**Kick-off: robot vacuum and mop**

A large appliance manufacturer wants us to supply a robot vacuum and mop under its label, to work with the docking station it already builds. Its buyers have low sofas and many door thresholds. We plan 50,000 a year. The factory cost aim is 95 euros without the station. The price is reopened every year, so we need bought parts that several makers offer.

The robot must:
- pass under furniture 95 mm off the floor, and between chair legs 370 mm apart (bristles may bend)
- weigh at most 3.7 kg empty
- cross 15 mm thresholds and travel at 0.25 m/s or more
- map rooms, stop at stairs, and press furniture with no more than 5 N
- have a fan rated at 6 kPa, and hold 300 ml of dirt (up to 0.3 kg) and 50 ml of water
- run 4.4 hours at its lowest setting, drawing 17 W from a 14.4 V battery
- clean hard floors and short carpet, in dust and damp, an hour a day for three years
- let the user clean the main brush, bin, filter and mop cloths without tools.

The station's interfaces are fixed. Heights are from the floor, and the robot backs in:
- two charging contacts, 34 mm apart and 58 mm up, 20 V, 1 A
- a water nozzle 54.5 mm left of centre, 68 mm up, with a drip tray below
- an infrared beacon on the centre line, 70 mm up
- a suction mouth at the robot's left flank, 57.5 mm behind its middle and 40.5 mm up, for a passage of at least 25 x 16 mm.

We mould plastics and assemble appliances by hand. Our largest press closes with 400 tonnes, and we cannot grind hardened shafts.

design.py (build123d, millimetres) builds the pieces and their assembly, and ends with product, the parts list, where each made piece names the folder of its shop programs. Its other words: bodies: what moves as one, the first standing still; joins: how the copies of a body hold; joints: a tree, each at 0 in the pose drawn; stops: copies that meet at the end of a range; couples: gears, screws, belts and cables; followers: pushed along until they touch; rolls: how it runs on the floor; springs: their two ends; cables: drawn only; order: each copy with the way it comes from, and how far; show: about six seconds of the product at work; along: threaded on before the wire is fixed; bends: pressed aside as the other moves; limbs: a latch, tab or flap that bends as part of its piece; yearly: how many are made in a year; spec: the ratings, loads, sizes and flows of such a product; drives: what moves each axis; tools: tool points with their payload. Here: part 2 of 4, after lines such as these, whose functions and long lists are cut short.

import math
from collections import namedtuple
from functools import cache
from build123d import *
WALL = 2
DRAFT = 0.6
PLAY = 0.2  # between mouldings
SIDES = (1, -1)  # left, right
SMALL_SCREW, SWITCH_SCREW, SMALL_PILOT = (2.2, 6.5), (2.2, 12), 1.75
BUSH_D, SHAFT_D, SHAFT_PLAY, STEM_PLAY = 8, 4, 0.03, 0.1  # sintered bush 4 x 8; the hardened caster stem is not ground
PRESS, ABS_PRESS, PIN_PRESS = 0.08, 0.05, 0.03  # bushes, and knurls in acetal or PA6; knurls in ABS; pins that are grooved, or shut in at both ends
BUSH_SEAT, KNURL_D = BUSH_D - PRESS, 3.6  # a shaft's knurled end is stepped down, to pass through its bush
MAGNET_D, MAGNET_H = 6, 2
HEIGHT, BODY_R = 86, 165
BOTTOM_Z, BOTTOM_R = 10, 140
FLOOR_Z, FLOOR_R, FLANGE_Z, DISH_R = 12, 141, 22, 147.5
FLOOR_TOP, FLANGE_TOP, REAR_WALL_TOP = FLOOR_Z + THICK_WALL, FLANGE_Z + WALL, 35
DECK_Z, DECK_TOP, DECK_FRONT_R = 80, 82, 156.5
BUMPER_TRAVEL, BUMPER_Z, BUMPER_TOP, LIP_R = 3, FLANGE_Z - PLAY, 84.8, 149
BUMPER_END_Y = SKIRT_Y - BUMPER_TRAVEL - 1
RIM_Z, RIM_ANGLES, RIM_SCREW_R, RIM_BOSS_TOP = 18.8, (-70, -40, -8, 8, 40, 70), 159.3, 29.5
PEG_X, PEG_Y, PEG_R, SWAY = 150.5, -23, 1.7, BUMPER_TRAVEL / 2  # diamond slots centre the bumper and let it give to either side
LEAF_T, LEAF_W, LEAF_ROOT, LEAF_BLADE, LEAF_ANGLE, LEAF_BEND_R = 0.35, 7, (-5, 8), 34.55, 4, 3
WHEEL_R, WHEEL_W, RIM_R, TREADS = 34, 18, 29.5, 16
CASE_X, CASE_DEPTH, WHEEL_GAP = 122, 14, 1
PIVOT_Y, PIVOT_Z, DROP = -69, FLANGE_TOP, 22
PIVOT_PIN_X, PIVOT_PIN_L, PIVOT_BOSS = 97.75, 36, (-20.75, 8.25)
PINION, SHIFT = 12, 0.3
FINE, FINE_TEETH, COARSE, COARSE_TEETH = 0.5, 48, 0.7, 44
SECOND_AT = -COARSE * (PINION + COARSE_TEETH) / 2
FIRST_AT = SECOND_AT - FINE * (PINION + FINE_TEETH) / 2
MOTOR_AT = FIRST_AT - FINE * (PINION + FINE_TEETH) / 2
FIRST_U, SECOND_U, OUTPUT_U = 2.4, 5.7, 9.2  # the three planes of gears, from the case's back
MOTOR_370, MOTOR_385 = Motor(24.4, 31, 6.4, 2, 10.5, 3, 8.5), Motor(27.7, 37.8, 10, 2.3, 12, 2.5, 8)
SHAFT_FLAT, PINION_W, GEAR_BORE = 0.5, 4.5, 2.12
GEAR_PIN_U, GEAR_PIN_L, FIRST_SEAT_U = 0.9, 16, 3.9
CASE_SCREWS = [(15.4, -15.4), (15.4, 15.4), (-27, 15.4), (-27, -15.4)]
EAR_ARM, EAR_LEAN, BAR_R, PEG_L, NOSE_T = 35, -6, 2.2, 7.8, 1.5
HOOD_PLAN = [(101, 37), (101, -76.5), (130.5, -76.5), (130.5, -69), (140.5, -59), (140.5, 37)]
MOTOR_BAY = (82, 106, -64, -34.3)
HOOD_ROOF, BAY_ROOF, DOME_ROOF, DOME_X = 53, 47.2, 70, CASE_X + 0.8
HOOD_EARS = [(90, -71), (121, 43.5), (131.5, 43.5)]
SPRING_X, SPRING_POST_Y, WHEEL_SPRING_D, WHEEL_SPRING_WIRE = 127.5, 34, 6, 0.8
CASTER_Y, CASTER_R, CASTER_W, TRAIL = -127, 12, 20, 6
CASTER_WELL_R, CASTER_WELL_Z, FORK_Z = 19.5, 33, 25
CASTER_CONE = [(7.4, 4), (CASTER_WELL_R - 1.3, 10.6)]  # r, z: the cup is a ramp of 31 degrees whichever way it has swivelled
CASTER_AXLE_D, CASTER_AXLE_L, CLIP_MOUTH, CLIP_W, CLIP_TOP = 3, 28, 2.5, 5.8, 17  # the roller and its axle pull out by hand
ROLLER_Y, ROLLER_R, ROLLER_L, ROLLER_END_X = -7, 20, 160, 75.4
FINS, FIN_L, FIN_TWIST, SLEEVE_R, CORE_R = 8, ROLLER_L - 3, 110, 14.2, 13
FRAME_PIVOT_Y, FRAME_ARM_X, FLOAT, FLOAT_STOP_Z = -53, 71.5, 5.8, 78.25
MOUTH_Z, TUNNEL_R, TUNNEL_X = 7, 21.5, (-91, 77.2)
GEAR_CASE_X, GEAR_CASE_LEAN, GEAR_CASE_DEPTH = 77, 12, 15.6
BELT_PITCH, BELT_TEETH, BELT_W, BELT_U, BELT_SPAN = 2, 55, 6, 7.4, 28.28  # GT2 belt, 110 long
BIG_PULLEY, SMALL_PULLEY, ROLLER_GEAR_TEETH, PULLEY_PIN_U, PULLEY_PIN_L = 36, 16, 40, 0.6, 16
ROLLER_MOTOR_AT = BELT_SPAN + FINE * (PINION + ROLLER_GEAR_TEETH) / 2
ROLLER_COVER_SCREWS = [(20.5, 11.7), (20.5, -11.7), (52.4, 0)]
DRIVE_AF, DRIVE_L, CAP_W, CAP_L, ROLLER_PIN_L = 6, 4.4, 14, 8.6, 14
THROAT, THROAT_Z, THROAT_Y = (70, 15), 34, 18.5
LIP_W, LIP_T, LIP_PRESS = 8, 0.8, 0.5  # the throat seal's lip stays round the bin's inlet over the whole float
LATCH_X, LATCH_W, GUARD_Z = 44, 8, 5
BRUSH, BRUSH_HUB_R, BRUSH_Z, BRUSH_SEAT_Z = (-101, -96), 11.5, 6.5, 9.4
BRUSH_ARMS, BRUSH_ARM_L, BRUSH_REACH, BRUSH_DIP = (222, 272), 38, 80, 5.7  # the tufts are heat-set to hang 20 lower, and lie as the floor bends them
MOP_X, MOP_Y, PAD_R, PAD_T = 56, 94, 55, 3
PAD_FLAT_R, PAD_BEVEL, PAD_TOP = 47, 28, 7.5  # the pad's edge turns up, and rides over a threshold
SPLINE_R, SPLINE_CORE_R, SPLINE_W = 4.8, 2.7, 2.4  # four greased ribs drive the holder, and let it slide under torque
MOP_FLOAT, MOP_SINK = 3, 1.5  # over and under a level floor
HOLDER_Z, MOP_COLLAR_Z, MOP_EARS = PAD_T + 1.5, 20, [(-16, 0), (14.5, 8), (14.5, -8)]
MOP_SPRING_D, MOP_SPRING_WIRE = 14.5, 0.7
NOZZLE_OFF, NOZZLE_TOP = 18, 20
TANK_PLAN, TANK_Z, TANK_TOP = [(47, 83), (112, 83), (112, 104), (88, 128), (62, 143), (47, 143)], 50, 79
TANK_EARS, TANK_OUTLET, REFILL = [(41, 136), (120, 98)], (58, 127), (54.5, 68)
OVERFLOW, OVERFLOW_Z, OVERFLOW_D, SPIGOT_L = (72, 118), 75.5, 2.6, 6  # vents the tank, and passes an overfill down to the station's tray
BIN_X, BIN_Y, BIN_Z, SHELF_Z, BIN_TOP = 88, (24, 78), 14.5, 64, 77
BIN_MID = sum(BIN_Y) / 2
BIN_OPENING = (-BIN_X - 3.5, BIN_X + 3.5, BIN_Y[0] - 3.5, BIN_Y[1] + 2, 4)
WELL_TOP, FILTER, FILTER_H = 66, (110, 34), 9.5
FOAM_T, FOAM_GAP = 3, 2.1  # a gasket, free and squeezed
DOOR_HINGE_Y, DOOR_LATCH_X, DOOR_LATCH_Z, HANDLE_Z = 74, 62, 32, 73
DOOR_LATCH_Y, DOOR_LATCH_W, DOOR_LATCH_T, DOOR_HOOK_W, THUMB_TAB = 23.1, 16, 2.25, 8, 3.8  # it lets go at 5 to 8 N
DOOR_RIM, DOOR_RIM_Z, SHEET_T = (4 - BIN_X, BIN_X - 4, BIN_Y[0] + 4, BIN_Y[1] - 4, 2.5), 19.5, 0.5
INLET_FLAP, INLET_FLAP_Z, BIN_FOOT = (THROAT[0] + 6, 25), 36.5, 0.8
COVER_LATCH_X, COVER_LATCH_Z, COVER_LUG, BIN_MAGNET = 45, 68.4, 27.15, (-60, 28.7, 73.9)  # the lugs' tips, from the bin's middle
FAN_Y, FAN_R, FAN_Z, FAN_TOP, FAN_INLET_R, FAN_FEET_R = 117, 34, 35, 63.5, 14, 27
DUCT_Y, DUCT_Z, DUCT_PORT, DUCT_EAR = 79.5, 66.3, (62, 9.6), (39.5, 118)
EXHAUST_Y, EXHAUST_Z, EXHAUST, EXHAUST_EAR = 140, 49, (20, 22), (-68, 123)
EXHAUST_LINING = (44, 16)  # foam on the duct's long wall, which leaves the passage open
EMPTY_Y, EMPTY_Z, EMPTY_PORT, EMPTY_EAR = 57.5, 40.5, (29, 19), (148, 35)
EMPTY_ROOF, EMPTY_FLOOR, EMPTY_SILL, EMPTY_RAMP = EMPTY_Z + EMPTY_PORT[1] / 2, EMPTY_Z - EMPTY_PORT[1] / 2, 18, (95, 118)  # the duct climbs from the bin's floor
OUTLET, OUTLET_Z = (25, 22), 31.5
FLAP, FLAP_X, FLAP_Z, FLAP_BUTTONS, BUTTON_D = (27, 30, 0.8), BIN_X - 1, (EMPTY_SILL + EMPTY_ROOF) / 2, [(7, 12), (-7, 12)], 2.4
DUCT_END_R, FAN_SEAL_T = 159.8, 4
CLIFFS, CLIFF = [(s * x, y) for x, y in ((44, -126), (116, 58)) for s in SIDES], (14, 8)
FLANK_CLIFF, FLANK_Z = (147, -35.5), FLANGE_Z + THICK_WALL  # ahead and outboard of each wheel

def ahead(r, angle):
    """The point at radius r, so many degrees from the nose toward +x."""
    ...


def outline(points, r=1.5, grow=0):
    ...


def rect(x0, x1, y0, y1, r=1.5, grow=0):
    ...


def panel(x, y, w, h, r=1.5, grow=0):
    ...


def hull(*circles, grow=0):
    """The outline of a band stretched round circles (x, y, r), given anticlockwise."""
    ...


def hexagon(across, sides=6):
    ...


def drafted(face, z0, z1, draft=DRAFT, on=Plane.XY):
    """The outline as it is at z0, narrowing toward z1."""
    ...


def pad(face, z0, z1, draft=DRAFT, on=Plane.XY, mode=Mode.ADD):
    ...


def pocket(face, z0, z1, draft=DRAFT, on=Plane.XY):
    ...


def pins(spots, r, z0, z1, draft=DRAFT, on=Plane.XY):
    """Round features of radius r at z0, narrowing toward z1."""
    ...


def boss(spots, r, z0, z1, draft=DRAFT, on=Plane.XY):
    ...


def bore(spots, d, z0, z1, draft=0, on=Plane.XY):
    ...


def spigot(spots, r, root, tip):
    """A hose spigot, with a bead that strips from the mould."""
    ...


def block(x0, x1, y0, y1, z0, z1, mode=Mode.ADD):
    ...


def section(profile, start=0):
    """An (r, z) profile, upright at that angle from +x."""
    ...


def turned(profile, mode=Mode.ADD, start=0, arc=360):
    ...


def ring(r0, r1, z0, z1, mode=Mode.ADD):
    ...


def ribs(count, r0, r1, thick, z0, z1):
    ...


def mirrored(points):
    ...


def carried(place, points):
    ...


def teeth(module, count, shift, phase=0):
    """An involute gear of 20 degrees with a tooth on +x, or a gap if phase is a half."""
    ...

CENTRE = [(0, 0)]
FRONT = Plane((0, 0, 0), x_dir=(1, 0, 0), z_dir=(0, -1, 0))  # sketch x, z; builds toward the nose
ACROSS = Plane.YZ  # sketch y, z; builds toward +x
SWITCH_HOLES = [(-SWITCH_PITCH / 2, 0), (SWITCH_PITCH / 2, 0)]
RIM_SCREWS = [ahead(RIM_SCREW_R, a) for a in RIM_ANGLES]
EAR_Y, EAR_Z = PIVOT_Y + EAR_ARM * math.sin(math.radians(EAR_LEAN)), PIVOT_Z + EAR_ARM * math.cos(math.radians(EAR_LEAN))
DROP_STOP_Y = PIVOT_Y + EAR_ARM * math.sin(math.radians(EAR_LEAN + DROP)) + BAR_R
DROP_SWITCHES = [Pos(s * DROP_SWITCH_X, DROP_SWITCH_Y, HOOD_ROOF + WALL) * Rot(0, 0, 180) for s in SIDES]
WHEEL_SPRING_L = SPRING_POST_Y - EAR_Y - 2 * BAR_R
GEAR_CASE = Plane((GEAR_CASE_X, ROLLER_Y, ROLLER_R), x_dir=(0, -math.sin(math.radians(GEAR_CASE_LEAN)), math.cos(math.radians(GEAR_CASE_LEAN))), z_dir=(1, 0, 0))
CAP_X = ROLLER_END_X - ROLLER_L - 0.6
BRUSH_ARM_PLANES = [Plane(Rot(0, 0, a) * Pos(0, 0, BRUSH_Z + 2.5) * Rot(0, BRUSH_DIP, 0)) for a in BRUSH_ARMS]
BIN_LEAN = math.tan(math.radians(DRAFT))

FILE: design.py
@cache
def make_bumper_rim():
    with BuildPart() as rim:
        turned([(140, BUMPER_Z - WALL), (155, BUMPER_Z - WALL), (156, RIM_Z), (BODY_R - 2.6, RIM_Z), (BODY_R - 1, BUMPER_Z), (140, BUMPER_Z)], start=180, arc=180)
        block(-170, 170, BUMPER_END_Y, 1, RIM_Z, FLANGE_Z, Mode.SUBTRACT)
        bore([(0, -SWAY)], 2 * (DISH_R + SWAY + 0.3), RIM_Z, FLANGE_Z)
        for x, y in ((CASE_X + 9, PIVOT_Y - 7.5), (CASE_X + CASE_DEPTH + 2.6, PIVOT_Y + 2)):  # clears the wheel arms
            add([drafted(rect(s * 110, s * (x + SWAY), y, -40), RIM_Z, BUMPER_Z, 0) for s in SIDES], mode=Mode.SUBTRACT)
        add([drafted(panel(s * (FLANK_CLIFF[0] - 4), FLANK_CLIFF[1] - SWAY, CLIFF[1] + 9, CLIFF[0] + SWAY, 2), RIM_Z, BUMPER_Z, 0) for s in SIDES], mode=Mode.SUBTRACT)  # and the cliff sensors' view
        boss(mirrored([(PEG_X, PEG_Y)]), PEG_R, BUMPER_Z, BUMPER_Z + 2.8, 0)
        bore(RIM_SCREWS, 4.6, RIM_Z, RIM_Z + 1.8)
        bore(RIM_SCREWS, 2.4, RIM_Z, BUMPER_Z)
    return rim.part


@cache
def make_bumper_leaf():
    with BuildPart() as leaf:
        with BuildSketch(Plane.XZ):
            with BuildLine():
                root = Line((LEAF_ROOT[0], LEAF_T / 2), (LEAF_ROOT[1], LEAF_T / 2))
                bend = JernArc(root @ 1, root % 1, LEAF_BEND_R + LEAF_T / 2, LEAF_ANGLE)
                Line(bend @ 1, bend @ 1 + (bend % 1) * LEAF_BLADE)
            trace(line_width=LEAF_T)
        extrude(amount=LEAF_W / 2, both=True)
        bore(CENTRE, 2.4, -1, 1)
    return leaf.part


# Wheel modules, with gears and cases drawn about the axle and z outward

def motor_holes(motor, at, on=Plane.XY):
    bore([(at, 0)], motor.boss + 0.1, WALL, -1, on=on)
    bore([(at, s * motor.hole_y) for s in SIDES], motor.thread + 0.3, WALL, -1, on=on)


def pinion_keeper(at, depth):
    """A sleeve on a cover, round the motor's shaft: the pinion cannot walk off."""
    end = FIRST_U + PINION_W + 0.5
    boss([(at, 0)], 2.8, depth, end)
    bore([(at, 0)], 3.2, end, depth, DRAFT)


def case_plan(grow=0):
    return hull(*[(x, y, 3.2) for x, y in CASE_SCREWS[:3]], (MOTOR_AT, 6.5, 7.2), (MOTOR_AT, -6.5, 7.2), (*CASE_SCREWS[3], 3.2), grow=grow)


def at_nose(r0, r1, wide):
    """A strip that stands out from the spring's peg, upward and a little ahead."""
    return rect(-wide / 2, wide / 2, r0, r1, 0).moved(Pos(EAR_Y, EAR_Z - WHEEL_R) * Rot(0, 0, 20))


def under_nose():
    return drafted(at_nose(BAR_R - 0.45, BAR_R + 2.3, 2.9), -16, PEG_L - NOSE_T)


@cache
def make_left_gear_case():
    pivot, ear = (PIVOT_Y, PIVOT_Z - WHEEL_R), (EAR_Y, EAR_Z - WHEEL_R)
    knee = (EAR_Y + 0.7, EAR_Z - WHEEL_R - 7)  # where the ribs end, under the spring's hook
    with BuildPart() as case:
        pad(case_plan(), 0, CASE_DEPTH)
        pad(hull((*pivot, 4.3), (MOTOR_AT, 0, 12.5), (*ear, 2.9)), 0, WALL, 0)
        add([drafted(hull((*a, 1.2), (*b, 1.2)), WALL, 7.8) for a, b in ((pivot, knee), (pivot, (MOTOR_AT - 5, -10)), (knee, (MOTOR_AT - 5, 10)))])
        pocket(case_plan(-1.7), CASE_DEPTH, WALL)
        boss(CASE_SCREWS, 2.6, WALL, CASE_DEPTH)
        boss([(SECOND_AT, 0)], 2.2, WALL, SECOND_U - 0.2)
        boss([(FIRST_AT, 0)], 2.2, WALL, FIRST_SEAT_U)
        boss(CENTRE, BUSH_D / 2 + WALL, WALL, 5)
        boss(CENTRE, BUSH_D / 2 + WALL, 0, -8)
        add([pins([pivot], 4, 0, end)[0] for end in PIVOT_BOSS])
        pad(hull((*pivot, 1), (*ear, 1)), 0, -6)
        boss([ear], BAR_R, 0, PEG_L)  # takes the spring's hook, and a nose keeps it on
        pad(at_nose(0, BAR_R + 1.8, 2.4), 0, PEG_L)
        boss([ear], BAR_R + 0.1, 0, -15)  # trips the drop switch and meets the stop
        add(under_nose(), mode=Mode.SUBTRACT)
        bore(CENTRE, BUSH_D - PRESS / 4, 5, 1, DRAFT)
        bore(CENTRE, BUSH_D - PRESS / 4, -8, -4, DRAFT)
        bore(CENTRE, 6, -4, 1, DRAFT)
        bore([pivot], 3.1, *PIVOT_BOSS)
        bore([(FIRST_AT, 0), (SECOND_AT, 0)], 2 - PIN_PRESS, GEAR_PIN_U, SECOND_U)
        bore(CASE_SCREWS, SMALL_PILOT + 0.05, CASE_DEPTH, CASE_DEPTH - 10, DRAFT)
        motor_holes(MOTOR_370, MOTOR_AT)
    return case.part


@cache
def make_right_gear_case():
    return mirror(make_left_gear_case(), Plane.YZ)


@cache
def make_gear_cover():
    with BuildPart() as cover:
        pad(case_plan(-0.15), CASE_DEPTH, CASE_DEPTH + WALL)
        boss([(FIRST_AT, 0)], 2.4, CASE_DEPTH, OUTPUT_U)
        boss([(FIRST_AT, 0), (SECOND_AT, 0)], 2.4, CASE_DEPTH + WALL, GEAR_PIN_U + GEAR_PIN_L + 1)
        pinion_keeper(MOTOR_AT, CASE_DEPTH)
        bore([(FIRST_AT, 0), (SECOND_AT, 0)], 2.06, OUTPUT_U, GEAR_PIN_U + GEAR_PIN_L + 0.1)
        bore(CASE_SCREWS, 2.4, CASE_DEPTH, CASE_DEPTH + WALL)
    return cover.part


def pinion_for(motor):
    with BuildPart() as pinion:
        pad(teeth(FINE, PINION, SHIFT, 0.5), 0, PINION_W, 0)
        bore(CENTRE, motor.shaft - PRESS / 2, 0, PINION_W)
        block(motor.shaft / 2 - SHAFT_FLAT, 1.5, -1.2, 1.2, 0, PINION_W)  # the shaft's flat
    return pinion.part


@cache
def make_wheel_pinion():
    return pinion_for(MOTOR_370)


@cache
def make_roller_pinion():
    return pinion_for(MOTOR_385)


@cache
def make_first_gear():
    with BuildPart() as gear:
        pad(teeth(FINE, FINE_TEETH, -SHIFT), FIRST_U, SECOND_U - 0.3, 0)
        pad(teeth(FINE, PINION, SHIFT, 0.5), SECOND_U - 0.3, OUTPUT_U - 0.2, 0)
        ring(4.5, 10, SECOND_U - 1.3, SECOND_U, Mode.SUBTRACT)
        bore(CENTRE, 5, FIRST_U, FIRST_SEAT_U + 0.2)
        bore(CENTRE, GEAR_BORE, FIRST_U, OUTPUT_U)
    return gear.part


@cache
def make_second_gear():
    with BuildPart() as gear:
        pad(teeth(FINE, FINE_TEETH, -SHIFT), SECOND_U, OUTPUT_U - 0.3, 0)
        pad(teeth(COARSE, PINION, SHIFT, 0.5), OUTPUT_U - 0.3, CASE_DEPTH - 0.2, 0)
        ring(5.8, 10, OUTPUT_U - 1.3, OUTPUT_U, Mode.SUBTRACT)
        bore(CENTRE, GEAR_BORE, SECOND_U, CASE_DEPTH)
    return gear.part


@cache
def make_output_gear():
    top = CASE_DEPTH - 0.4
    with BuildPart() as gear:
        pad(teeth(COARSE, COARSE_TEETH, -SHIFT), OUTPUT_U, top, 0)
        ring(4, 12.5, top - 2.2, top, Mode.SUBTRACT)
        boss(CENTRE, 4, OUTPUT_U, 5.2)
        bore(CENTRE, 8, top, top - 1)
        bore(CENTRE, SHAFT_D - SHAFT_PLAY - PRESS, 5, top)
    return gear.part


def shank(length, knurled, play=SHAFT_PLAY):
    """A shaft below z = 0, with a lead-in on its stepped end."""
    r, end = (SHAFT_D - play) / 2, KNURL_D / 2
    return [(0, -length), (end - 0.3, -length), (end, 0.5 - length), (end, knurled - length), (r, knurled + 0.3 - length), (r, 0)]


def headed(*sizes):
    return [*shank(*sizes), (3.2, 0), (3.2, 0.8), (3, 1), (0, 1)]


AXLE_L, AXLE_GRIP = CASE_DEPTH - 1.4 + WHEEL_GAP + WHEEL_W, WHEEL_W + WHEEL_GAP - 8.2
STEM_L, STEM_GRIP = CASTER_WELL_Z + 9.7 - FORK_Z, CASTER_WELL_Z - 0.6 - FORK_Z
DRIVE_SHAFT_L, DRIVE_GRIP = GEAR_CASE_X - ROLLER_END_X + GEAR_CASE_DEPTH - 1, GEAR_CASE_DEPTH - BELT_U - 0.4


@cache
def make_wheel_axle():
    with BuildPart() as axle:
        turned(headed(AXLE_L, AXLE_GRIP))
    return axle.part


@cache
def make_wheel_hub():
    with BuildPart() as hub:
        boss(CENTRE, RIM_R, WHEEL_W, 0)
        bore(CENTRE, 2 * (RIM_R - WALL), WHEEL_W, WALL, DRAFT)
        boss(CENTRE, 8.8, WALL, WHEEL_W - 0.5)  # hair labyrinth
        ribs(6, 8, RIM_R - 1.5, 1.3, WALL, 12)
        bore(CENTRE, 14, WHEEL_W, WALL, DRAFT)
        boss(CENTRE, 4.2, WALL, AXLE_GRIP)
        bore(CENTRE, KNURL_D - ABS_PRESS, 0, WHEEL_W)
    return hub.part


@cache
def make_tyre():
    middle = WHEEL_W / 2
    with BuildPart() as tyre:
        turned([(RIM_R - WHEEL_W * BIN_LEAN, 0), (WHEEL_R - 1, 0), (WHEEL_R - 0.1, 1), (WHEEL_R, middle), (WHEEL_R - 0.1, WHEEL_W - 1), (WHEEL_R - 1, WHEEL_W), (RIM_R, WHEEL_W)])
        for edge in (0, WHEEL_W):  # the grooves run straight across, so that a threshold's edge gets in
            with PolarLocations(0, TREADS, 180 / TREADS):
                add(drafted(rect(WHEEL_R - 3, WHEEL_R + 2, -3, 3, 0), edge, middle, 1), mode=Mode.SUBTRACT)
    return tyre.part


@cache
def make_left_wheel_hood():
    roof, dome = HOOD_ROOF + WALL, (HOOD_PLAN[0][0], DOME_X, -29.6, 29.6, 3)
    with BuildPart() as hood:
        pad(outline(HOOD_PLAN, 3, WALL), FLANGE_TOP, roof)
        pad(rect(*MOTOR_BAY, 3, WALL), FLANGE_TOP, BAY_ROOF + WALL)
        pad(rect(*dome, 1.7), FLANGE_TOP, DOME_ROOF + WALL)
        for (x, y), way in zip(HOOD_EARS, (1, -1, -1)):
            pad(hull((x, y, 4), (x, y + 6 * way, 4)), FLANGE_TOP, FLANGE_TOP + WALL, 0)
        pad(rect(PIVOT_PIN_X - WALL, PIVOT_PIN_X + PIVOT_PIN_L + WALL, PIVOT_Y - 4, PIVOT_Y + 4), FLANGE_TOP, FLANGE_TOP + 3.5)
        pad(rect(FRAME_ARM_X + 2.3, 83, FRAME_PIVOT_Y - 4.5, FRAME_PIVOT_Y + 4.5), FLANGE_TOP, FLANGE_TOP + 4.3)
        pocket(outline(HOOD_PLAN, 3), FLANGE_TOP, HOOD_ROOF)
        pocket(rect(*MOTOR_BAY, 3), FLANGE_TOP, BAY_ROOF)
        pocket(rect(*dome), FLANGE_TOP, DOME_ROOF)
        block(126, 138, -2, 10, WHEEL_R + 18.5, HOOD_ROOF)  # upper stop
        pad(rect(117.8, 120.6, DROP_STOP_Y + 0.06, DROP_STOP_Y + 6, 0.5), roof, roof + 5)  # lower stop
        boss([(SPRING_X, SPRING_POST_Y)], BAR_R + 0.04, roof, roof + 8)
        boss(SWITCH_HOLES[:1], 1.08, 0, 3, 0, Plane(DROP_SWITCHES[0]))
        boss(SWITCH_HOLES[1:], 2.3, -WALL, -6.5, on=Plane(DROP_SWITCHES[0]))
        bore(SWITCH_HOLES[1:], SMALL_PILOT, 0, -6.5, on=Plane(DROP_SWITCHES[0]))
        pocket(rect(104.5, 130, -76, DROP_STOP_Y + 0.06, 2.5), HOOD_ROOF, roof, 0)
        pocket(rect(CASE_X - 1, CASE_X + 3, -60, -51, 1), HOOD_ROOF, roof, 0)
        pocket(panel(87, MOTOR_AT, 8, 16), BAY_ROOF, BAY_ROOF + WALL, 0)  # motor lead
        bore([(PIVOT_Y, PIVOT_Z)], 3, PIVOT_PIN_X - 0.1, PIVOT_PIN_X + PIVOT_PIN_L + 0.1, on=ACROSS)
        bore([(FRAME_PIVOT_Y, PIVOT_Z)], 2 * BAR_R + PLAY, FRAME_ARM_X, 80, on=ACROSS)
        bore(HOOD_EARS, 3.2, FLANGE_TOP, FLANGE_TOP + WALL)
    return hood.part


@cache
def make_right_wheel_hood():
    return mirror(make_left_wheel_hood(), Plane.YZ)


def coil(outer, wire, length):
    with BuildPart() as spring:
        ring(outer / 2 - wire, outer / 2, 0, length)
    return spring.part


@cache
def make_wheel_spring():
    return coil(WHEEL_SPRING_D, WHEEL_SPRING_WIRE, WHEEL_SPRING_L)


# Caster

def caster_envelope():
    (low_r, low), (rim_r, rim) = CASTER_CONE
    return Solid.revolve(section([(0, low), (low_r, low), (rim_r, rim), (rim_r - PLAY, FORK_Z + WALL), (0, FORK_Z + WALL)], 90), 360, Axis.Z)


def caster_box():
    half = CASTER_W / 2 + 0.5 + WALL
    return drafted(rect(-half, half, -CASTER_CONE[0][0] - WALL, 30, 3), 3, FORK_Z + WALL)


@cache
def make_caster_fork():
    (low_r, low), (rim_r, rim) = CASTER_CONE
    half, slit, inner = CASTER_W / 2 + 0.5, 1.2, rim_r - 1.8
    neck = CASTER_R - math.sqrt(CASTER_AXLE_D ** 2 - CLIP_MOUTH ** 2) / 2
    mouth = [(TRAIL + s * u, z) for s in SIDES for u, z in [(CLIP_MOUTH / 2, CASTER_R), (CLIP_MOUTH / 2, neck - 0.4), (CLIP_MOUTH / 2 + 0.9, neck - 5)][::s]]
    with BuildPart() as fork:
        turned([(low_r, 0), (CASTER_WELL_R, 0), (CASTER_WELL_R, 20), (inner + 0.1, 20), (inner, rim + 1.2), (low_r, low + 2.2)], start=90)
        with BuildPart(mode=Mode.SUBTRACT):  # the axle's ends pass up through the cup
            ring(0, inner - 0.05, 0, CLIP_TOP)
            pad(panel(0, TRAIL, 40, CLIP_W + 2 * slit, 0), 0, CLIP_TOP, 0, mode=Mode.INTERSECT)
        add(caster_box())
        add(caster_envelope(), mode=Mode.INTERSECT)
        pocket(rect(-half, half, -low_r, 30, 1), 3, FORK_Z)
        # a slit clip in each cheek
        reach = half + WALL
        add([drafted(panel(0, TRAIL + k * (CLIP_W + slit) / 2, 2 * reach + 1, slit, 0), 3, CLIP_TOP) for k in (-1, 0, 1)], mode=Mode.SUBTRACT)
        bore([(TRAIL, CASTER_R)], CASTER_AXLE_D, -reach, reach, on=ACROSS)
        pocket(outline(mouth, 0), -reach, reach, 0, ACROSS)
        boss(CENTRE, 4.2, FORK_Z + WALL, FORK_Z + STEM_GRIP)
        bore(CENTRE, KNURL_D - PRESS, FORK_Z, CASTER_WELL_Z)
    return fork.part


@cache
def make_caster_roller():
    half = CASTER_W / 2
    with BuildPart() as roller:
        with BuildSketch(Plane.XZ):
            with BuildLine():
                Polyline((CASTER_R - 3.4, -half), (0, -half), (0, half), (CASTER_R - 3.4, half))
                ThreePointArc((CASTER_R - 3.4, half), (CASTER_R, 0), (CASTER_R - 3.4, -half))
            make_face()
        revolve(axis=Axis.Z)
        for s in SIDES:
            turned([(3.4, s * half), (7.2, s * half), (7, s), (3.6, s)], Mode.SUBTRACT)
        bore(CENTRE, CASTER_AXLE_D + PLAY, -half, half)
    return roller.part


@cache
def make_caster_stem():
    with BuildPart() as stem:
        turned(headed(STEM_L, STEM_GRIP, STEM_PLAY))
    return stem.part


# Main roller

def roller_case_plan(grow=0):
    return hull((0, 0, 15.2), (ROLLER_MOTOR_AT, 0, 14.3), grow=grow)


def behind_gear_case():
    """What lies behind the drafted back of the roller's gear case."""
    return drafted(outline([(-120, -20), (GEAR_CASE_X - 1.1, -20), (GEAR_CASE_X + 0.1, 95), (-120, 95)], 0), -60, 90, 0, FRONT)


def roller_motor_seat():
    return pins([(ROLLER_MOTOR_AT, 0)], 14.6, 0, -220, 0, GEAR_CASE)[0]


def throat_core():
    passage = drafted(panel(0, THROAT_Z, *THROAT, 3), -THROAT_Y, -ROLLER_Y - 2, 1, FRONT)
    return passage.fuse(drafted(rect(-39, 39, PIVOT_Z, 46, 0), -THROAT_Y, -70, 0, FRONT))


def arch(half_mouth, half, spring_z, top):
    with BuildSketch() as sketch:
        with BuildLine():
            Polyline((ROLLER_Y - half, spring_z), (ROLLER_Y - half_mouth, MOUTH_Z), (ROLLER_Y + half_mouth, MOUTH_Z), (ROLLER_Y + half, spring_z))
            ThreePointArc((ROLLER_Y + half, spring_z), (ROLLER_Y, top), (ROLLER_Y - half, spring_z))
        make_face()
    return sketch.face()

@cache
def make_roller_housing():
    far, outer = TUNNEL_X[0] - 2.3, TUNNEL_R + 2.5
    with BuildPart() as tunnel:
        pad(arch(TUNNEL_R + 0.1, TUNNEL_R - 0.1, ROLLER_R + 2, ROLLER_R + TUNNEL_R), -100, 100, 0, ACROSS)
        pad(rect(*TUNNEL_X, -60, 60), MOUTH_Z, 50, mode=Mode.INTERSECT)
        block(0, TUNNEL_X[1], ROLLER_Y - TUNNEL_R, ROLLER_Y + TUNNEL_R, 0, MOUTH_Z)
    with BuildPart() as housing:
        pad(roller_case_plan(), -1.5, GEAR_CASE_DEPTH, on=GEAR_CASE)
        add(behind_gear_case(), mode=Mode.SUBTRACT)
        with BuildPart():
            pad(arch(outer - 0.25, outer, PIVOT_Z, ROLLER_R + TUNNEL_R + 2.2), far, GEAR_CASE_X + WALL, 0, ACROSS)
            pocket(outline([(far - 1, 0), (far + 0.3, 0), (far, PIVOT_Z), (far + 0.3, 48), (far - 1, 48)], 0), -40, 40, 0, FRONT)
        pad(rect(-THROAT[0] / 2 - 2.3, THROAT[0] / 2 + 2.3, ROLLER_Y, THROAT_Y + 1, 0), PIVOT_Z, THROAT_Z + THROAT[1] / 2 + 2.5)
        for s in SIDES:  # pivot arms and the guard's catches
            arm = panel(s * FRAME_ARM_X, (FRAME_PIVOT_Y + ROLLER_Y - 24) / 2, 4, ROLLER_Y - FRAME_PIVOT_Y - 16)
            add([drafted(arm, PIVOT_Z, PIVOT_Z + 4), drafted(arm, PIVOT_Z, PIVOT_Z - 4)])
            boss([(FRAME_PIVOT_Y, PIVOT_Z)], BAR_R, s * FRAME_ARM_X, s * 79.7, 0, ACROSS)
            pad(panel(s * LATCH_X, ROLLER_Y, LATCH_W, 2 * outer + 1.6, 0), PIVOT_Z, 12, 1)
        add([tunnel.part, roller_motor_seat(), throat_core()], mode=Mode.SUBTRACT)
        pocket(rect(far - 2, far + 5, ROLLER_Y - CAP_W / 2 - 0.25, ROLLER_Y + CAP_W / 2 + 0.25, 0), MOUTH_Z, ROLLER_R + CAP_W / 2 + 0.05)
        pocket(roller_case_plan(-1.9), GEAR_CASE_DEPTH, WALL, on=GEAR_CASE)
        boss(ROLLER_COVER_SCREWS, 2.7, WALL, GEAR_CASE_DEPTH, on=GEAR_CASE)
        boss(CENTRE, BUSH_D / 2 + WALL, WALL, BELT_U - 0.8, on=GEAR_CASE)
        boss([(BELT_SPAN, 0)], 2.4, WALL, 2.6, on=GEAR_CASE)
        bore(CENTRE, BUSH_SEAT, BELT_U, -1, on=GEAR_CASE)
        bore([(BELT_SPAN, 0)], 2 - PIN_PRESS, 3, PULLEY_PIN_U, on=GEAR_CASE)
        motor_holes(MOTOR_385, ROLLER_MOTOR_AT, GEAR_CASE)
        bore(ROLLER_COVER_SCREWS, SMALL_PILOT, GEAR_CASE_DEPTH, GEAR_CASE_DEPTH - 8, on=GEAR_CASE)
    return housing.part


@cache
def make_belt_cover():
    with BuildPart() as cover:
        pad(roller_case_plan(-0.2), GEAR_CASE_DEPTH, GEAR_CASE_DEPTH + WALL)
        boss([(BELT_SPAN, 0)], 2.4, GEAR_CASE_DEPTH, BELT_U + BELT_W + 0.6, 0)
        pinion_keeper(ROLLER_MOTOR_AT, GEAR_CASE_DEPTH)
        bore([(BELT_SPAN, 0)], 2.06, BELT_U, PULLEY_PIN_U + PULLEY_PIN_L + 0.1)
        bore(ROLLER_COVER_SCREWS, 2.4, GEAR_CASE_DEPTH, GEAR_CASE_DEPTH + WALL)
    return cover.part


BIG_PITCH_R, SMALL_PITCH_R = (n * BELT_PITCH / math.tau for n in (BIG_PULLEY, SMALL_PULLEY))
BELT_SLOPE = math.asin((BIG_PITCH_R - SMALL_PITCH_R) / BELT_SPAN)
BELT_RUN = BELT_SPAN * math.cos(BELT_SLOPE)
BELT_LAND, BELT_BACK, BELT_TOOTH = 0.25, 0.38, [(-0.68, 0), (-0.48, 0.47), (-0.22, 0.7), (0.22, 0.7), (0.48, 0.47), (0.68, 0)]


def on_belt(s, h):
    """The point s along the loop from the top of the big pulley, and h outside the pitch line."""
    wrap = SMALL_PITCH_R * (math.pi - 2 * BELT_SLOPE)
    polar = lambda x, r, t, on=0: (x + (r + h) * math.cos(t) + on * math.sin(t), (r + h) * math.sin(t) - on * math.cos(t))
    top = math.pi / 2 - BELT_SLOPE
    if s < BELT_RUN:
        return polar(0, BIG_PITCH_R, top, s)
    if s < BELT_RUN + wrap:
        return polar(BELT_SPAN, SMALL_PITCH_R, top - (s - BELT_RUN) / SMALL_PITCH_R)
    if s < 2 * BELT_RUN + wrap:
        return polar(BELT_SPAN, SMALL_PITCH_R, -top, s - BELT_RUN - wrap)
    return polar(0, BIG_PITCH_R, -top - (s - 2 * BELT_RUN - wrap) / BIG_PITCH_R)


def pulley(count, first):
    """A GT2 pulley's outline, with a groove at the angle first."""
    r = count * BELT_PITCH / math.tau
    spot = lambda k, u, depth: ((r - BELT_LAND - depth) * math.cos(t := first + (k * BELT_PITCH + u) / r), (r - BELT_LAND - depth) * math.sin(t))
    edges = []
    for k in range(count):
        edges += [Edge.make_three_point_arc(spot(k, -0.74, 0), spot(k, 0, 0.78), spot(k, 0.74, 0)), Edge.make_line(spot(k, 0.74, 0), spot(k + 1, -0.74, 0))]
    return Face(Wire(edges))


@cache
def make_belt():
    with BuildPart() as belt:
        pad(hull((0, 0, BIG_PITCH_R), (BELT_SPAN, 0, SMALL_PITCH_R), grow=BELT_BACK), BELT_U, BELT_U + BELT_W, 0)
        pocket(outline([on_belt((k + 0.5) * BELT_PITCH + u, -BELT_LAND - depth) for k in range(BELT_TEETH) for u, depth in BELT_TOOTH], 0), BELT_U, BELT_U + BELT_W, 0)
    return belt.part


@cache
def make_pulley_gear():
    with BuildPart() as gear:
        pad(teeth(FINE, ROLLER_GEAR_TEETH, -SHIFT), 2.8, 6.4, 0)
        ring(3, 8, 2.8, 4.2, Mode.SUBTRACT)
        ring(0, 6, 6.4, BELT_U - 0.3)
        pad(pulley(SMALL_PULLEY, math.pi / 2 - BELT_SLOPE + (BELT_RUN - BELT_PITCH / 2) / SMALL_PITCH_R), BELT_U - 0.3, BELT_U + BELT_W + 0.4, 0)
        bore(CENTRE, GEAR_BORE, 0, GEAR_CASE_DEPTH)
    return gear.part


@cache
def make_roller_pulley():
    top = BELT_U + BELT_W + 0.3
    with BuildPart() as wheel:
        pad(pulley(BIG_PULLEY, math.pi / 2 - BELT_SLOPE + BELT_PITCH / 2 / BIG_PITCH_R), BELT_U - 0.6, top, 0)
        ring(0, BIG_PITCH_R + 1, top, top + 1.4)
        turned([(4, BELT_U - 0.6), (8.8, BELT_U - 0.6), (8.7, top - 0.6), (4.1, top - 0.6)], Mode.SUBTRACT)
        bore(CENTRE, KNURL_D - PRESS, 0, GEAR_CASE_DEPTH)
    return wheel.part


@cache
def make_drive_shaft():
    with BuildPart() as shaft:
        turned([*shank(DRIVE_SHAFT_L, DRIVE_GRIP), (0, 0)])
        pad(hexagon(DRIVE_AF), 0, DRIVE_L, 0)
    return shaft.part


@cache
def make_roller_core():
    with BuildPart() as core:
        boss(CENTRE, CORE_R, 0, ROLLER_L)
        bore(CENTRE, 2 * (CORE_R - WALL), 0, ROLLER_L - WALL, DRAFT)
        boss(CENTRE, 5.6, ROLLER_L - WALL, ROLLER_L - DRIVE_L - 2.5)
        pocket(hexagon(DRIVE_AF + 0.3), ROLLER_L, ROLLER_L - DRIVE_L - 0.5)
    return core.part


@cache
def make_roller_fins():
    with BuildSketch() as fins:
        Circle(SLEEVE_R)
        with PolarLocations((SLEEVE_R + ROLLER_R) / 2 - 0.55, FINS):
            Rectangle(ROLLER_R - SLEEVE_R + 1, 1.4)
    with BuildPart() as sleeve:
        add(Solid.extrude_linear_with_rotation(fins.face(), (0, 0, 0), (0, 0, FIN_L), FIN_TWIST))
        bore(CENTRE, 2 * CORE_R, 0, ROLLER_L, DRAFT)
    return sleeve.part


@cache
def make_roller_plug():
    with BuildPart() as plug:
        boss(CENTRE, CORE_R - WALL - 0.03, 0, 9.5)
        turned([(4, 2), (8.9, 2), (9, 9.5), (3.9, 9.5)], Mode.SUBTRACT)
        bore(CENTRE, SHAFT_D - PIN_PRESS, 0, ROLLER_PIN_L / 2)
    return plug.part


@cache
def make_roller_cap():
    with BuildPart() as cap:
        pad(panel(0, 0, CAP_W, CAP_W, 2.5), 0, CAP_L)
        bore(CENTRE, BUSH_SEAT, 0, 4)
        bore(CENTRE, 7, 4, CAP_L - WALL, DRAFT)
    return cap.part


def guard_hook(way):
    """A latch of the guard, seen from the side: it catches over the housing's lug, on a ramp that lets go at a pull of about 11 N."""
    inner = TUNNEL_R + 3.4
    profile = [(inner + 0.25, GUARD_Z), (inner + 2, GUARD_Z), (inner + 1.7, PIVOT_Z + 3.6), (inner + 0.4, PIVOT_Z + 3.6), (inner - 0.9, PIVOT_Z + 1.2), (inner - 0.9, PIVOT_Z + 0.6), (inner, PIVOT_Z - 0.03)]
    return outline([(ROLLER_Y + way * y, z) for y, z in profile], 0)


def guard_hook_window(s, way):
    return panel(s * LATCH_X, ROLLER_Y + way * (TUNNEL_R + 2.66), LATCH_W, 1.98, 0)


@cache
def make_roller_guard():
    half, end = TUNNEL_R + 2.5, CAP_X - CAP_L
    with BuildPart() as guard:
        for s in SIDES:
            with BuildPart():
                add([drafted(guard_hook(way), s * (LATCH_X - 5), s * (LATCH_X + 5), 0, ACROSS) for way in SIDES])
                pad(panel(s * LATCH_X, ROLLER_Y, LATCH_W, 80, 0), GUARD_Z, 30, mode=Mode.INTERSECT)
        pad(rect(end - WALL, GEAR_CASE_X - 1.2, ROLLER_Y - half, ROLLER_Y + half, 3), GUARD_Z, MOUTH_Z, 0)
        add([drafted(panel(s * LATCH_X, ROLLER_Y, LATCH_W + 4, 2 * half + 6.2), GUARD_Z, MOUTH_Z, 0) for s in SIDES])
        add([drafted(guard_hook_window(s, way), GUARD_Z, MOUTH_Z) for s in SIDES for way in SIDES], mode=Mode.SUBTRACT)
        pad(rect(end - 1.9, end - PLAY, ROLLER_Y - 6, ROLLER_Y + 6, 0), MOUTH_Z, ROLLER_R - 2)  # keeps the end cap in
        keys = [rect(x, x + WALL, ROLLER_Y + way * 15, ROLLER_Y + way * (TUNNEL_R - PLAY), 0) for x in (TUNNEL_X[0] + PLAY, ROLLER_END_X - WALL) for way in SIDES]
        add([drafted(key, MOUTH_Z, MOUTH_Z + 2.5) for key in keys])  # locate it in the housing's corners
        add([drafted(rect(end + 1, CAP_X - 1, ROLLER_Y + y - 0.8, ROLLER_Y + y + 0.8, 0), MOUTH_Z, ROLLER_R - CAP_W / 2 - 0.05) for y in (-3.5, 3.5)])
        pocket(rect(ROLLER_END_X - ROLLER_L - 0.5, ROLLER_END_X - ROLLER_L + FIN_L + 0.5, ROLLER_Y - 16.5, ROLLER_Y + 17.5, 0), GUARD_Z, MOUTH_Z, 0)
    return guard.part


@cache
def make_guard_lip():
    with BuildPart() as lip:
        pad(panel(0, 0, FIN_L - 1, MOUTH_Z - 0.5, 0.5), 0, 1, 0)
    return lip.part


def throat_section():
    """The seal's collar and lip, outward from the throat and toward the bin. A bevelled bead on the lip's edge lets the bin's foot pass."""
    crest = BIN_Y[0] + bin_wall(THROAT_Z) + LIP_PRESS - THROAT_Y
    return [(0, 0), (2, 0), (1.8, 2.9), (2.1, 3.3), (LIP_W - 1.4, crest - LIP_T - 0.6), (LIP_W - 1, crest - 1.9), (LIP_W + 1.1, crest - 1.9), (LIP_W + 1.45, crest - 1.1), (LIP_W + 0.1, crest), (1.2, 3.85), (0.2, 3.2)]


@cache
def make_throat_seal():
    """A thin, wide lip that slides on the bin's face with about 0.5 N; the suction holds it on as the frame floats."""
    with BuildPart() as seal:
        with BuildSketch(Plane.XZ.shift_origin((THROAT[0] / 2, 0, 0))) as profile:
            add(outline(throat_section(), 0))
        sweep(profile.sketch, panel(0, 0, *THROAT, 3).outer_wire())
    return seal.part


# Side brush

@cache
def make_brush_tuft():
    with BuildPart() as tuft:
        pad(rect(BRUSH_ARM_L - 8, BRUSH_ARM_L + 1, -2, 2, 0), -0.7, 0.7, 0)
        for k in range(-2, 3):
            pad(outline([(BRUSH_ARM_L, k - 0.55), (BRUSH_REACH, 1.8 * k - 0.75), (BRUSH_REACH, 1.8 * k + 0.75), (BRUSH_ARM_L, k + 0.55)], 0), -0.8, 0.8, 0)
    return tuft.part


def brush_arm_plan():
    return rect(4, BRUSH_ARM_L, -3.3, 3.3, 0)


@cache
def make_brush_hub():
    waist = BOTTOM_Z - 0.4
    with BuildPart() as hub:
        turned([(0, BRUSH_Z), (BRUSH_HUB_R - 3.5, BRUSH_Z), (BRUSH_HUB_R, waist), (BRUSH_HUB_R - 0.2, 16), (0, 16)])
        add([drafted(brush_arm_plan(), -1.45, 1.45, 0, plane) for plane in BRUSH_ARM_PLANES])
        turned([(5.9, waist), (BRUSH_HUB_R - 2, waist), (BRUSH_HUB_R - 1.9, 16), (5.8, 16)], Mode.SUBTRACT)
        pocket(hexagon(5.3, 4), 16, BRUSH_SEAT_Z)
        bore(CENTRE, 9.4, BRUSH_Z, BRUSH_SEAT_Z)
        add([make_brush_tuft().moved(plane.location) for plane in BRUSH_ARM_PLANES], mode=Mode.SUBTRACT)
    return hub.part


# Mops and water

def spline(play=0):
    with BuildSketch() as cross:
        Circle(SPLINE_CORE_R + play)
        with PolarLocations(0, 2, 0, 180):
            Rectangle(2 * (SPLINE_R + play), SPLINE_W + 2 * play)
    return cross.face()


def pad_back():
    """The face of the pad that lies on the holder, from the middle to the edge."""
    knee, rim = PAD_FLAT_R - PAD_T * math.tan(math.radians(PAD_BEVEL / 2)), PAD_R - PAD_T
    return [(0, PAD_T), (knee, PAD_T), (rim, PAD_T + (rim - knee) * math.tan(math.radians(PAD_BEVEL))), (rim, PAD_TOP)]


@cache
def make_mop_holder():
    top, rim, flat = HOLDER_Z + WALL, PAD_R - PAD_T - PLAY, PAD_FLAT_R + 1
    with BuildPart() as holder:
        turned([(0, HOLDER_Z), (flat, HOLDER_Z), (rim, top), (rim - 0.1, top + 2.2), (rim - 1.7, top + 2.2), (rim - 1.8, top + 1.2), (flat - 0.5, top), (0, top)])
        for r in (NOZZLE_OFF - 4.2, NOZZLE_OFF + 3):  # the water gutter
            ring(r, r + 1.2, top, top + 2.2)
        ribs(8, NOZZLE_OFF + 3.5, rim - 1, 1.2, top, top + 2.2)
        boss(CENTRE, MOP_SPRING_D / 2 - MOP_SPRING_WIRE - PLAY, top, MOP_COLLAR_Z - MOP_FLOAT)
        bore(CENTRE, 7.6, HOLDER_Z, top + MOP_SINK)
        pocket(spline(PLAY), MOP_COLLAR_Z - MOP_FLOAT, HOLDER_Z, 0.5)
        bore([ahead(NOZZLE_OFF, a) for a in range(0, 360, 60)], 4, HOLDER_Z, top)
    return holder.part


@cache
def make_mop_pad():
    with BuildPart() as cloth:
        turned([(0, 0), (PAD_FLAT_R, 0), (PAD_R, (PAD_R - PAD_FLAT_R) * math.tan(math.radians(PAD_BEVEL))), (PAD_R, PAD_TOP), *pad_back()[::-1]])
        fillet(cloth.edges().filter_by(GeomType.CIRCLE).group_by(SortBy.RADIUS)[-1].sort_by(Axis.Z)[0], PAD_T)
    return cloth.part


@cache
def make_mop_spring():
    return coil(MOP_SPRING_D, MOP_SPRING_WIRE, MOP_COLLAR_Z - HOLDER_Z - WALL)


def refill_hole():
    return pins([REFILL], 3, -TANK_PLAN[-1][1] + 3, -200, 0, FRONT)[0]


@cache
def make_tank():
    with BuildPart() as tank:
        pad(outline(TANK_PLAN, 4), TANK_Z + WALL, TANK_TOP)
        pocket(outline(TANK_PLAN, 4, -1.6), TANK_Z + WALL, TANK_TOP - 1.6)
        add(refill_hole(), mode=Mode.SUBTRACT)
    return tank.part


@cache
def make_tank_base():
    with BuildPart() as base:
        pad(outline(TANK_PLAN, 4), TANK_Z, TANK_Z + WALL, 0)
        for (x, y), way in zip(TANK_EARS, SIDES):
            pad(hull((x, y, 4), (x + 12 * way, y, 4)), TANK_Z, TANK_Z + WALL, 0)
        pad(outline(TANK_PLAN, 4, -1.7), TANK_Z + WALL, TANK_Z + 3.5, 0)  # tongue of the weld
        pocket(outline(TANK_PLAN, 4, -2.9), TANK_Z + 3.5, TANK_Z + WALL, 0)
        spigot([TANK_OUTLET], 1.8, TANK_Z, TANK_Z - SPIGOT_L)
        spigot([OVERFLOW], 2.5, TANK_Z, TANK_Z - SPIGOT_L)
        boss([OVERFLOW], 3.6, TANK_Z + WALL, OVERFLOW_Z)
        bore([TANK_OUTLET], 1.6, TANK_Z - SPIGOT_L, TANK_Z + WALL)
        bore([OVERFLOW], OVERFLOW_D, TANK_Z - SPIGOT_L, TANK_Z + WALL)
        bore([OVERFLOW], 4.2, OVERFLOW_Z, TANK_Z + WALL, DRAFT)
        bore(TANK_EARS, 3.2, TANK_Z, TANK_Z + WALL)
    return base.part


# Bin and air path

def bin_plan(grow=0):
    return rect(-BIN_X, BIN_X, *BIN_Y, 4, grow)


def bin_inlet():
    return drafted(panel(0, THROAT_Z, *THROAT, 3), -BIN_Y[0] - 3, 20, 0, FRONT)


def at_cover_latches(profile, width):
    """A side view, given outward from the bin's middle, at each of the cover's four latches."""
    return [drafted(outline([(BIN_MID + way * u, z) for u, z in profile], 0), s * COVER_LATCH_X - width / 2, s * COVER_LATCH_X + width / 2, 0, ACROSS) for s in SIDES for way in SIDES]


def bin_side_holes(s):
    reach = s * (BIN_X - 3.3), s * 130, 0, ACROSS
    holes = [*pins([(DOOR_HINGE_Y, BIN_Z + WALL)], 1 + PLAY / 2, *reach), *pins([(BIN_MID, HANDLE_Z)], 1.5 + PLAY / 2, *reach)]
    seat = drafted(panel(EMPTY_Y, FLAP_Z, *FLAP[:2], 2, PLAY), FLAP_X, 130, 0, ACROSS)
    port = seat.fuse(drafted(panel(EMPTY_Y, OUTLET_Z, *OUTLET, 2), *reach), *pins(carried(Pos(EMPTY_Y, FLAP_Z), FLAP_BUTTONS), BUTTON_D / 2, *reach))
    return holes + [port] * (s > 0)


@cache
def make_bin():
    with BuildPart() as dust_bin:
        pad(bin_plan(), BIN_Z + BIN_FOOT, BIN_TOP)
        pad(bin_plan(), BIN_Z + BIN_FOOT, BIN_Z, 25)  # lead-in
        pocket(bin_plan(-1.8), BIN_Z, SHELF_Z)
        pocket(bin_plan(-2.3), BIN_TOP, SHELF_Z + WALL)
        pocket(bin_plan(-1) & rect(-BIN_X, BIN_X, 0, DOOR_HINGE_Y - 3, 0), BIN_Z, BIN_Z + WALL, 0)  # the door's rebate ends before the hinge's eyes
        pocket(rect(1.8 - BIN_X, BIN_X - 1.8, DOOR_HINGE_Y - 3, BIN_Y[1] + 2, 0), BIN_Z, BIN_Z + 2 * WALL + 0.1)
        block(DOOR_LATCH_X - DOOR_LATCH_W / 2 - 2.3, DOOR_LATCH_X + DOOR_LATCH_W / 2 + 2.3, BIN_Y[0] - 1, BIN_Y[0] + 2, BIN_Z, BIN_Z + WALL, Mode.SUBTRACT)
        pocket(panel(0, BIN_MID, *FILTER, 2, FOAM_GAP), SHELF_Z, SHELF_Z + WALL, 0)
        # the catches stand outside, so that no window lets air past the filter
        add(at_cover_latches([(COVER_LUG - 1, COVER_LATCH_Z), (COVER_LUG, COVER_LATCH_Z), (COVER_LUG, COVER_LATCH_Z + 0.5), (COVER_LUG - 1, COVER_LATCH_Z + 3)], 8))
        lug = [(BIN_Y[0] + 0.8, DOOR_LATCH_Z), (DOOR_LATCH_Y + 0.1, DOOR_LATCH_Z), (DOOR_LATCH_Y + 0.1, DOOR_LATCH_Z - 0.6), (BIN_Y[0] + 0.8, DOOR_LATCH_Z - 4)]
        pad(outline(lug, 0), DOOR_LATCH_X - 5, DOOR_LATCH_X + 5, 0, ACROSS)
        pocket(panel(0, BIN_Y[1], DUCT_PORT[0] - 2, 8), BIN_TOP, DUCT_Z + WALL)
        add([bin_inlet(), *bin_side_holes(1), *bin_side_holes(-1)], mode=Mode.SUBTRACT)
    return dust_bin.part


def cover_hook_windows(low):
    return [drafted(panel(s * COVER_LATCH_X, BIN_MID + way * (COVER_LUG - 0.6), 8, 1.64, 0), BIN_TOP + 1.8, low) for s in SIDES for way in SIDES]


@cache
def make_bin_cover():
    inner, catch = COVER_LUG + 0.1, COVER_LATCH_Z
    hook = [(inner + 0.11, BIN_TOP), (inner + 1.3, BIN_TOP), (inner + 1.15, catch - 2), (inner + 0.2, catch - 2), (inner - 0.75, catch - 0.9), (inner - 0.75, catch - 0.6), (inner, catch + 0.04)]
    with BuildPart() as cover:
        for s in SIDES:
            with BuildPart():
                add(at_cover_latches(hook, 10))
                pad(panel(s * COVER_LATCH_X, BIN_MID, 8, 80, 0), BIN_TOP, catch - 3, mode=Mode.INTERSECT)
        pad(bin_plan(-0.7), BIN_TOP, BIN_TOP + 1.8, 0)
        # tabs that carry the hooks, and hold the bin's top against the fan duct's gasket
        add([drafted(rect(s * (COVER_LATCH_X - 7), s * (COVER_LATCH_X + 7), BIN_OPENING[2] + PLAY, BIN_OPENING[3] - 0.4, 1), BIN_TOP, BIN_TOP + 1.8, 0) for s in SIDES])
        add(cover_hook_windows(BIN_TOP), mode=Mode.SUBTRACT)
        block(-75, 75, BIN_Y[0] + 2.5, BIN_Y[0] + 3.7, BIN_TOP - 2, BIN_TOP)  # locating lips
        add([drafted(rect(s * 40, s * 75, BIN_Y[1] - 3.7, BIN_Y[1] - 2.5, 0), BIN_TOP, BIN_TOP - 2, 0) for s in SIDES])
        add([drafted(panel(s * (FILTER[0] / 2 + 1), BIN_MID, 1.3, 16, 0), BIN_TOP, SHELF_Z + WALL + 1.5) for s in SIDES])  # hold the filter down
        # keys that drop into the air outlet: turned round, the cover stands on them
        add([drafted(panel(s * (DUCT_PORT[0] / 2 - 2.6), BIN_Y[1] - 1.7, 2.6, 1.6, 0), BIN_TOP, BIN_TOP - 4) for s in SIDES])
        pad(panel(*BIN_MAGNET[:2], MAGNET_D + 2.6, MAGNET_H + 2.3, 0), BIN_TOP, BIN_MAGNET[2] - MAGNET_D / 2)
        pocket(panel(*BIN_MAGNET[:2], MAGNET_D + 0.1, MAGNET_H + 0.1, 0), BIN_MAGNET[2] - MAGNET_D / 2, BIN_MAGNET[2] + MAGNET_D / 2, 0)
    return cover.part


def door_pin_holes(s):
    return pins([(DOOR_HINGE_Y, BIN_Z + WALL)], 1 - PIN_PRESS / 2, s * (BIN_X - 8), s * 130, 0, ACROSS)[0]


def door_latch_section():
    """The latch's arm seen from the side; its thumb tab leans away from the bin."""
    face, back, knee = DOOR_LATCH_Y, DOOR_LATCH_Y - DOOR_LATCH_T, DOOR_LATCH_Z + 3
    return [(face, BIN_Z + WALL), (back, BIN_Z + WALL), (back + 0.2, knee - 0.5), (back + 0.2 - THUMB_TAB, knee + 6), (back + 1.7 - THUMB_TAB, knee + 7), (face - 0.2, knee)]


def door_latch_room():
    return drafted(panel(DOOR_LATCH_X, DOOR_LATCH_Y, DOOR_LATCH_W, 20, 0), BIN_Z + WALL, DOOR_LATCH_Z + 11)


@cache
def make_bin_door():
    face, catch, half = DOOR_LATCH_Y, DOOR_LATCH_Z + PLAY, DOOR_LATCH_W / 2
    hook = [(face - 1, catch), (face + 0.95, catch), (face + 0.95, catch + 0.7), (face - 0.2, DOOR_LATCH_Z + 3), (face - 1, DOOR_LATCH_Z + 3)]
    with BuildPart() as door:
        pad(outline(door_latch_section(), 0), DOOR_LATCH_X - half - 1, DOOR_LATCH_X + half + 1, 0, ACROSS)
        add(door_latch_room(), mode=Mode.INTERSECT)
        pad(outline(hook, 0), DOOR_LATCH_X - DOOR_HOOK_W / 2, DOOR_LATCH_X + DOOR_HOOK_W / 2, 0, ACROSS)
        block(DOOR_LATCH_X - half - 2, DOOR_LATCH_X + half + 2, face - DOOR_LATCH_T, face + 5, BIN_Z, BIN_Z + WALL)
        pad(rect(*DOOR_RIM), BIN_Z + WALL, DOOR_RIM_Z, 0)  # carries the seal
        pocket(rect(*DOOR_RIM, -1.6), BIN_Z + WALL, DOOR_RIM_Z, 0)
        pad(rect(1.2 - BIN_X, BIN_X - 1.2, BIN_Y[0] + 1.2, DOOR_HINGE_Y - 3, 3), BIN_Z, BIN_Z + WALL, 0)
        block(2.1 - BIN_X, BIN_X - 2.1, DOOR_HINGE_Y - 7, DOOR_HINGE_Y, BIN_Z, BIN_Z + WALL)
        boss([(DOOR_HINGE_Y, BIN_Z + WALL)], WALL, 2.1 - BIN_X, BIN_X - 2.1, 0, ACROSS)
        add([drafted(panel(0, BIN_MID + s * 8, 150, 1, 0), BIN_Z + WALL, BIN_Z + 3.2, 0) for s in SIDES])
        add([door_pin_holes(s) for s in SIDES], mode=Mode.SUBTRACT)
    return door.part


@cache
def make_door_seal():
    """A lip that wipes the bin's wall all round, above the hinge."""
    with BuildPart() as seal:
        pad(bin_plan(-1.6), 0, SHEET_T, 0)
        pocket(rect(*DOOR_RIM, -1.6), 0, SHEET_T, 0)
    return seal.part


def handle_pin_holes(s):
    return pins([(BIN_MID, HANDLE_Z)], 1.5 - PIN_PRESS / 2, s * (BIN_X - 2), s * 130, 0, ACROSS)[0]


@cache
def make_bin_handle():
    top, outer, front = DECK_TOP + 0.4, BIN_X + 2.7, BIN_OPENING[2] + 1
    with BuildPart() as handle:
        pad(rect(-outer, outer, front, BIN_MID + 4, 2), top, HANDLE_Z - 4)
        pad(rect(-outer - 1, outer + 1, front - 0.1, 80, 6), top, HANDLE_Z - 4, mode=Mode.INTERSECT)
        pocket(rect(2.7 - outer, outer - 2.7, 0, 80), HANDLE_Z - 4, top - 3)
        pocket(rect(2.85 - outer, outer - 2.85, front + 12.5, 80, 7), top - 3.1, top, 0)
        pocket(outline([(front - 1, top - 6), (front + 12, HANDLE_Z - 4), (front - 1, HANDLE_Z - 4)], 0), -100, 100, 0, ACROSS)
        add([handle_pin_holes(s) for s in SIDES], mode=Mode.SUBTRACT)
    return handle.part


@cache
def make_bin_flap():
    with BuildPart() as flap:
        pad(panel(0, 0, *FLAP[:2], 2), 0, FLAP[2], 0)
        boss(FLAP_BUTTONS, BUTTON_D / 2, 0, -1.15, 0)  # pulled through the bin's wall
        boss(FLAP_BUTTONS, BUTTON_D / 2 + 0.45, -1.15, -2.8, 25)
    return flap.part


@cache
def make_inlet_flap():
    """The air stream lifts it; at rest it keeps the dirt in."""
    with BuildPart() as flap:
        pad(panel(0, 0, *INLET_FLAP, 2), 0, SHEET_T, 0)
    return flap.part


def foam_frame(opening, thick):
    with BuildPart() as gasket:
        pad(panel(0, 0, *opening, 2, FOAM_T), 0, thick, 0)
        pocket(panel(0, 0, *opening, 2), 0, thick, 0)
    return gasket.part


@cache
def make_filter_gasket():
    return foam_frame(FILTER, FOAM_T)


@cache
def make_emptying_gasket():
    return foam_frame((EMPTY_PORT[0], EMPTY_ROOF - EMPTY_SILL), 2)


def fan_duct_plan(grow=0):
    half = DUCT_PORT[0] / 2
    return hull((half - 3, DUCT_Y - 10, 3), (half - 3, DUCT_Y + 8, 3), (0, FAN_Y, FAN_INLET_R + 2), (3 - half, DUCT_Y + 8, 3), (3 - half, DUCT_Y - 10, 3), grow=grow)


def fan_duct_core():
    low, high = DUCT_Z + 1.6, DUCT_Z + 1.6 + DUCT_PORT[1]
    side = drafted(outline([(DUCT_Y, low), (140, low + 0.6), (140, high - 0.6), (DUCT_Y, high)], 0), -50, 50, 0, ACROSS)
    half = DUCT_PORT[0] / 2
    plan = outline([(-half - 0.6, DUCT_Y - 10), (half + 0.6, DUCT_Y - 10), (half - 0.3, DUCT_Y + 9), (FAN_INLET_R + 1, FAN_Y + 5), (6, FAN_Y + 15), (-6, FAN_Y + 15), (-FAN_INLET_R - 1, FAN_Y + 5), (0.3 - half, DUCT_Y + 9)], 3)
    return (side & drafted(plan, low - 1, high + 1, 0)).fuse(drafted(rect(-45, 45, 40, DUCT_Y, 0), DUCT_Z - 2, DECK_TOP, 0))


@cache
def make_fan_duct():
    with BuildPart() as duct:
        pad(fan_duct_plan(WALL), DUCT_Z, DUCT_Z + DUCT_PORT[1] + 3.2)
        pad(hull((DUCT_EAR[0], DUCT_EAR[1], 4.5), (0, FAN_Y, FAN_INLET_R + 7), (-DUCT_EAR[0], DUCT_EAR[1], 4.5), (0, FAN_Y - 1, FAN_INLET_R + 7)), DUCT_Z, DUCT_Z + WALL, 0)
        add(fan_duct_core(), mode=Mode.SUBTRACT)
        bore([(0, FAN_Y)], 2 * FAN_INLET_R, DUCT_Z, DUCT_Z + 3)
        bore(mirrored([DUCT_EAR]), 3.2, DUCT_Z, DUCT_Z + WALL)
    return duct.part


@cache
def make_duct_gasket():
    with BuildPart() as gasket:
        pad(panel(0, 0, DUCT_PORT[0] + 4, DUCT_PORT[1] + 3.2, 1), 0, FOAM_T, 0)
        pocket(panel(0, 0, DUCT_PORT[0] - 2, DUCT_PORT[1] - 2.8, 1), 0, FOAM_T, 0)
    return gasket.part


@cache
def make_fan_seal():
    with BuildPart() as seal:
        ring(FAN_INLET_R, FAN_INLET_R + 6, 0, FAN_SEAL_T)
    return seal.part


def duct_core(y, z, port, x0, x1):
    return drafted(panel(y, z, *port, 2), x0, x1, on=ACROSS)


EXHAUST_X, EMPTY_X = (-FAN_R - 2, -100), (BIN_X + 1.1, 160)


@cache
def make_exhaust_duct():
    (wide, high), foot = EXHAUST, EXHAUST_Z - EXHAUST[1] / 2 - WALL
    with BuildPart() as duct:
        pad(rect(*EXHAUST_X, EXHAUST_Y - wide / 2 - WALL, EXHAUST_Y + wide / 2 + WALL, 0), foot, foot + high + 2 * WALL)
        turned([(0, foot), (DUCT_END_R + 0.4, foot), (DUCT_END_R - 0.1, foot + 30), (0, foot + 30)], Mode.INTERSECT, start=-90)
        pad(hull((*EXHAUST_EAR, 4), (EXHAUST_EAR[0], EXHAUST_Y - wide / 2 + 3, 4)), foot, foot + WALL, 0)
        add(duct_core(EXHAUST_Y, EXHAUST_Z, EXHAUST, *EXHAUST_X), mode=Mode.SUBTRACT)
        bore([EXHAUST_EAR], 3.2, foot, foot + WALL)
        pocket(rect(-51, -80, EXHAUST_Y + wide / 2 - 3, 170, 0), EXHAUST_Z + 14, EXHAUST_Z - 14)  # no feather edge at the rear wall
    return duct.part


@cache
def make_exhaust_foam():
    with BuildPart() as foam:
        pad(panel(0, 0, *EXHAUST_LINING, 2), 0, FOAM_T, 0)
    return foam.part


def emptying_side(wall):
    """What lies over the emptying duct's floor, or so far under it."""
    (start, end), lean = EMPTY_RAMP, (WALL - wall) / 4
    floor = [(EMPTY_X[0] - 40, EMPTY_SILL - lean), (start - lean, EMPTY_SILL), (end - lean, EMPTY_FLOOR), (BODY_R, EMPTY_FLOOR + lean)]
    return drafted(outline([(x, z - wall) for x, z in floor] + [(BODY_R, DECK_Z), (floor[0][0], DECK_Z)], 0), 0, -100, 0, FRONT)


def emptying_core():
    return drafted(rect(EMPTY_Y - EMPTY_PORT[0] / 2, EMPTY_Y + EMPTY_PORT[0] / 2, 0, EMPTY_ROOF, 2), EMPTY_X[0], BODY_R, on=ACROSS) & emptying_side(0)


def duct_end(z):
    return DUCT_END_R + (z - EMPTY_Z) * BIN_LEAN
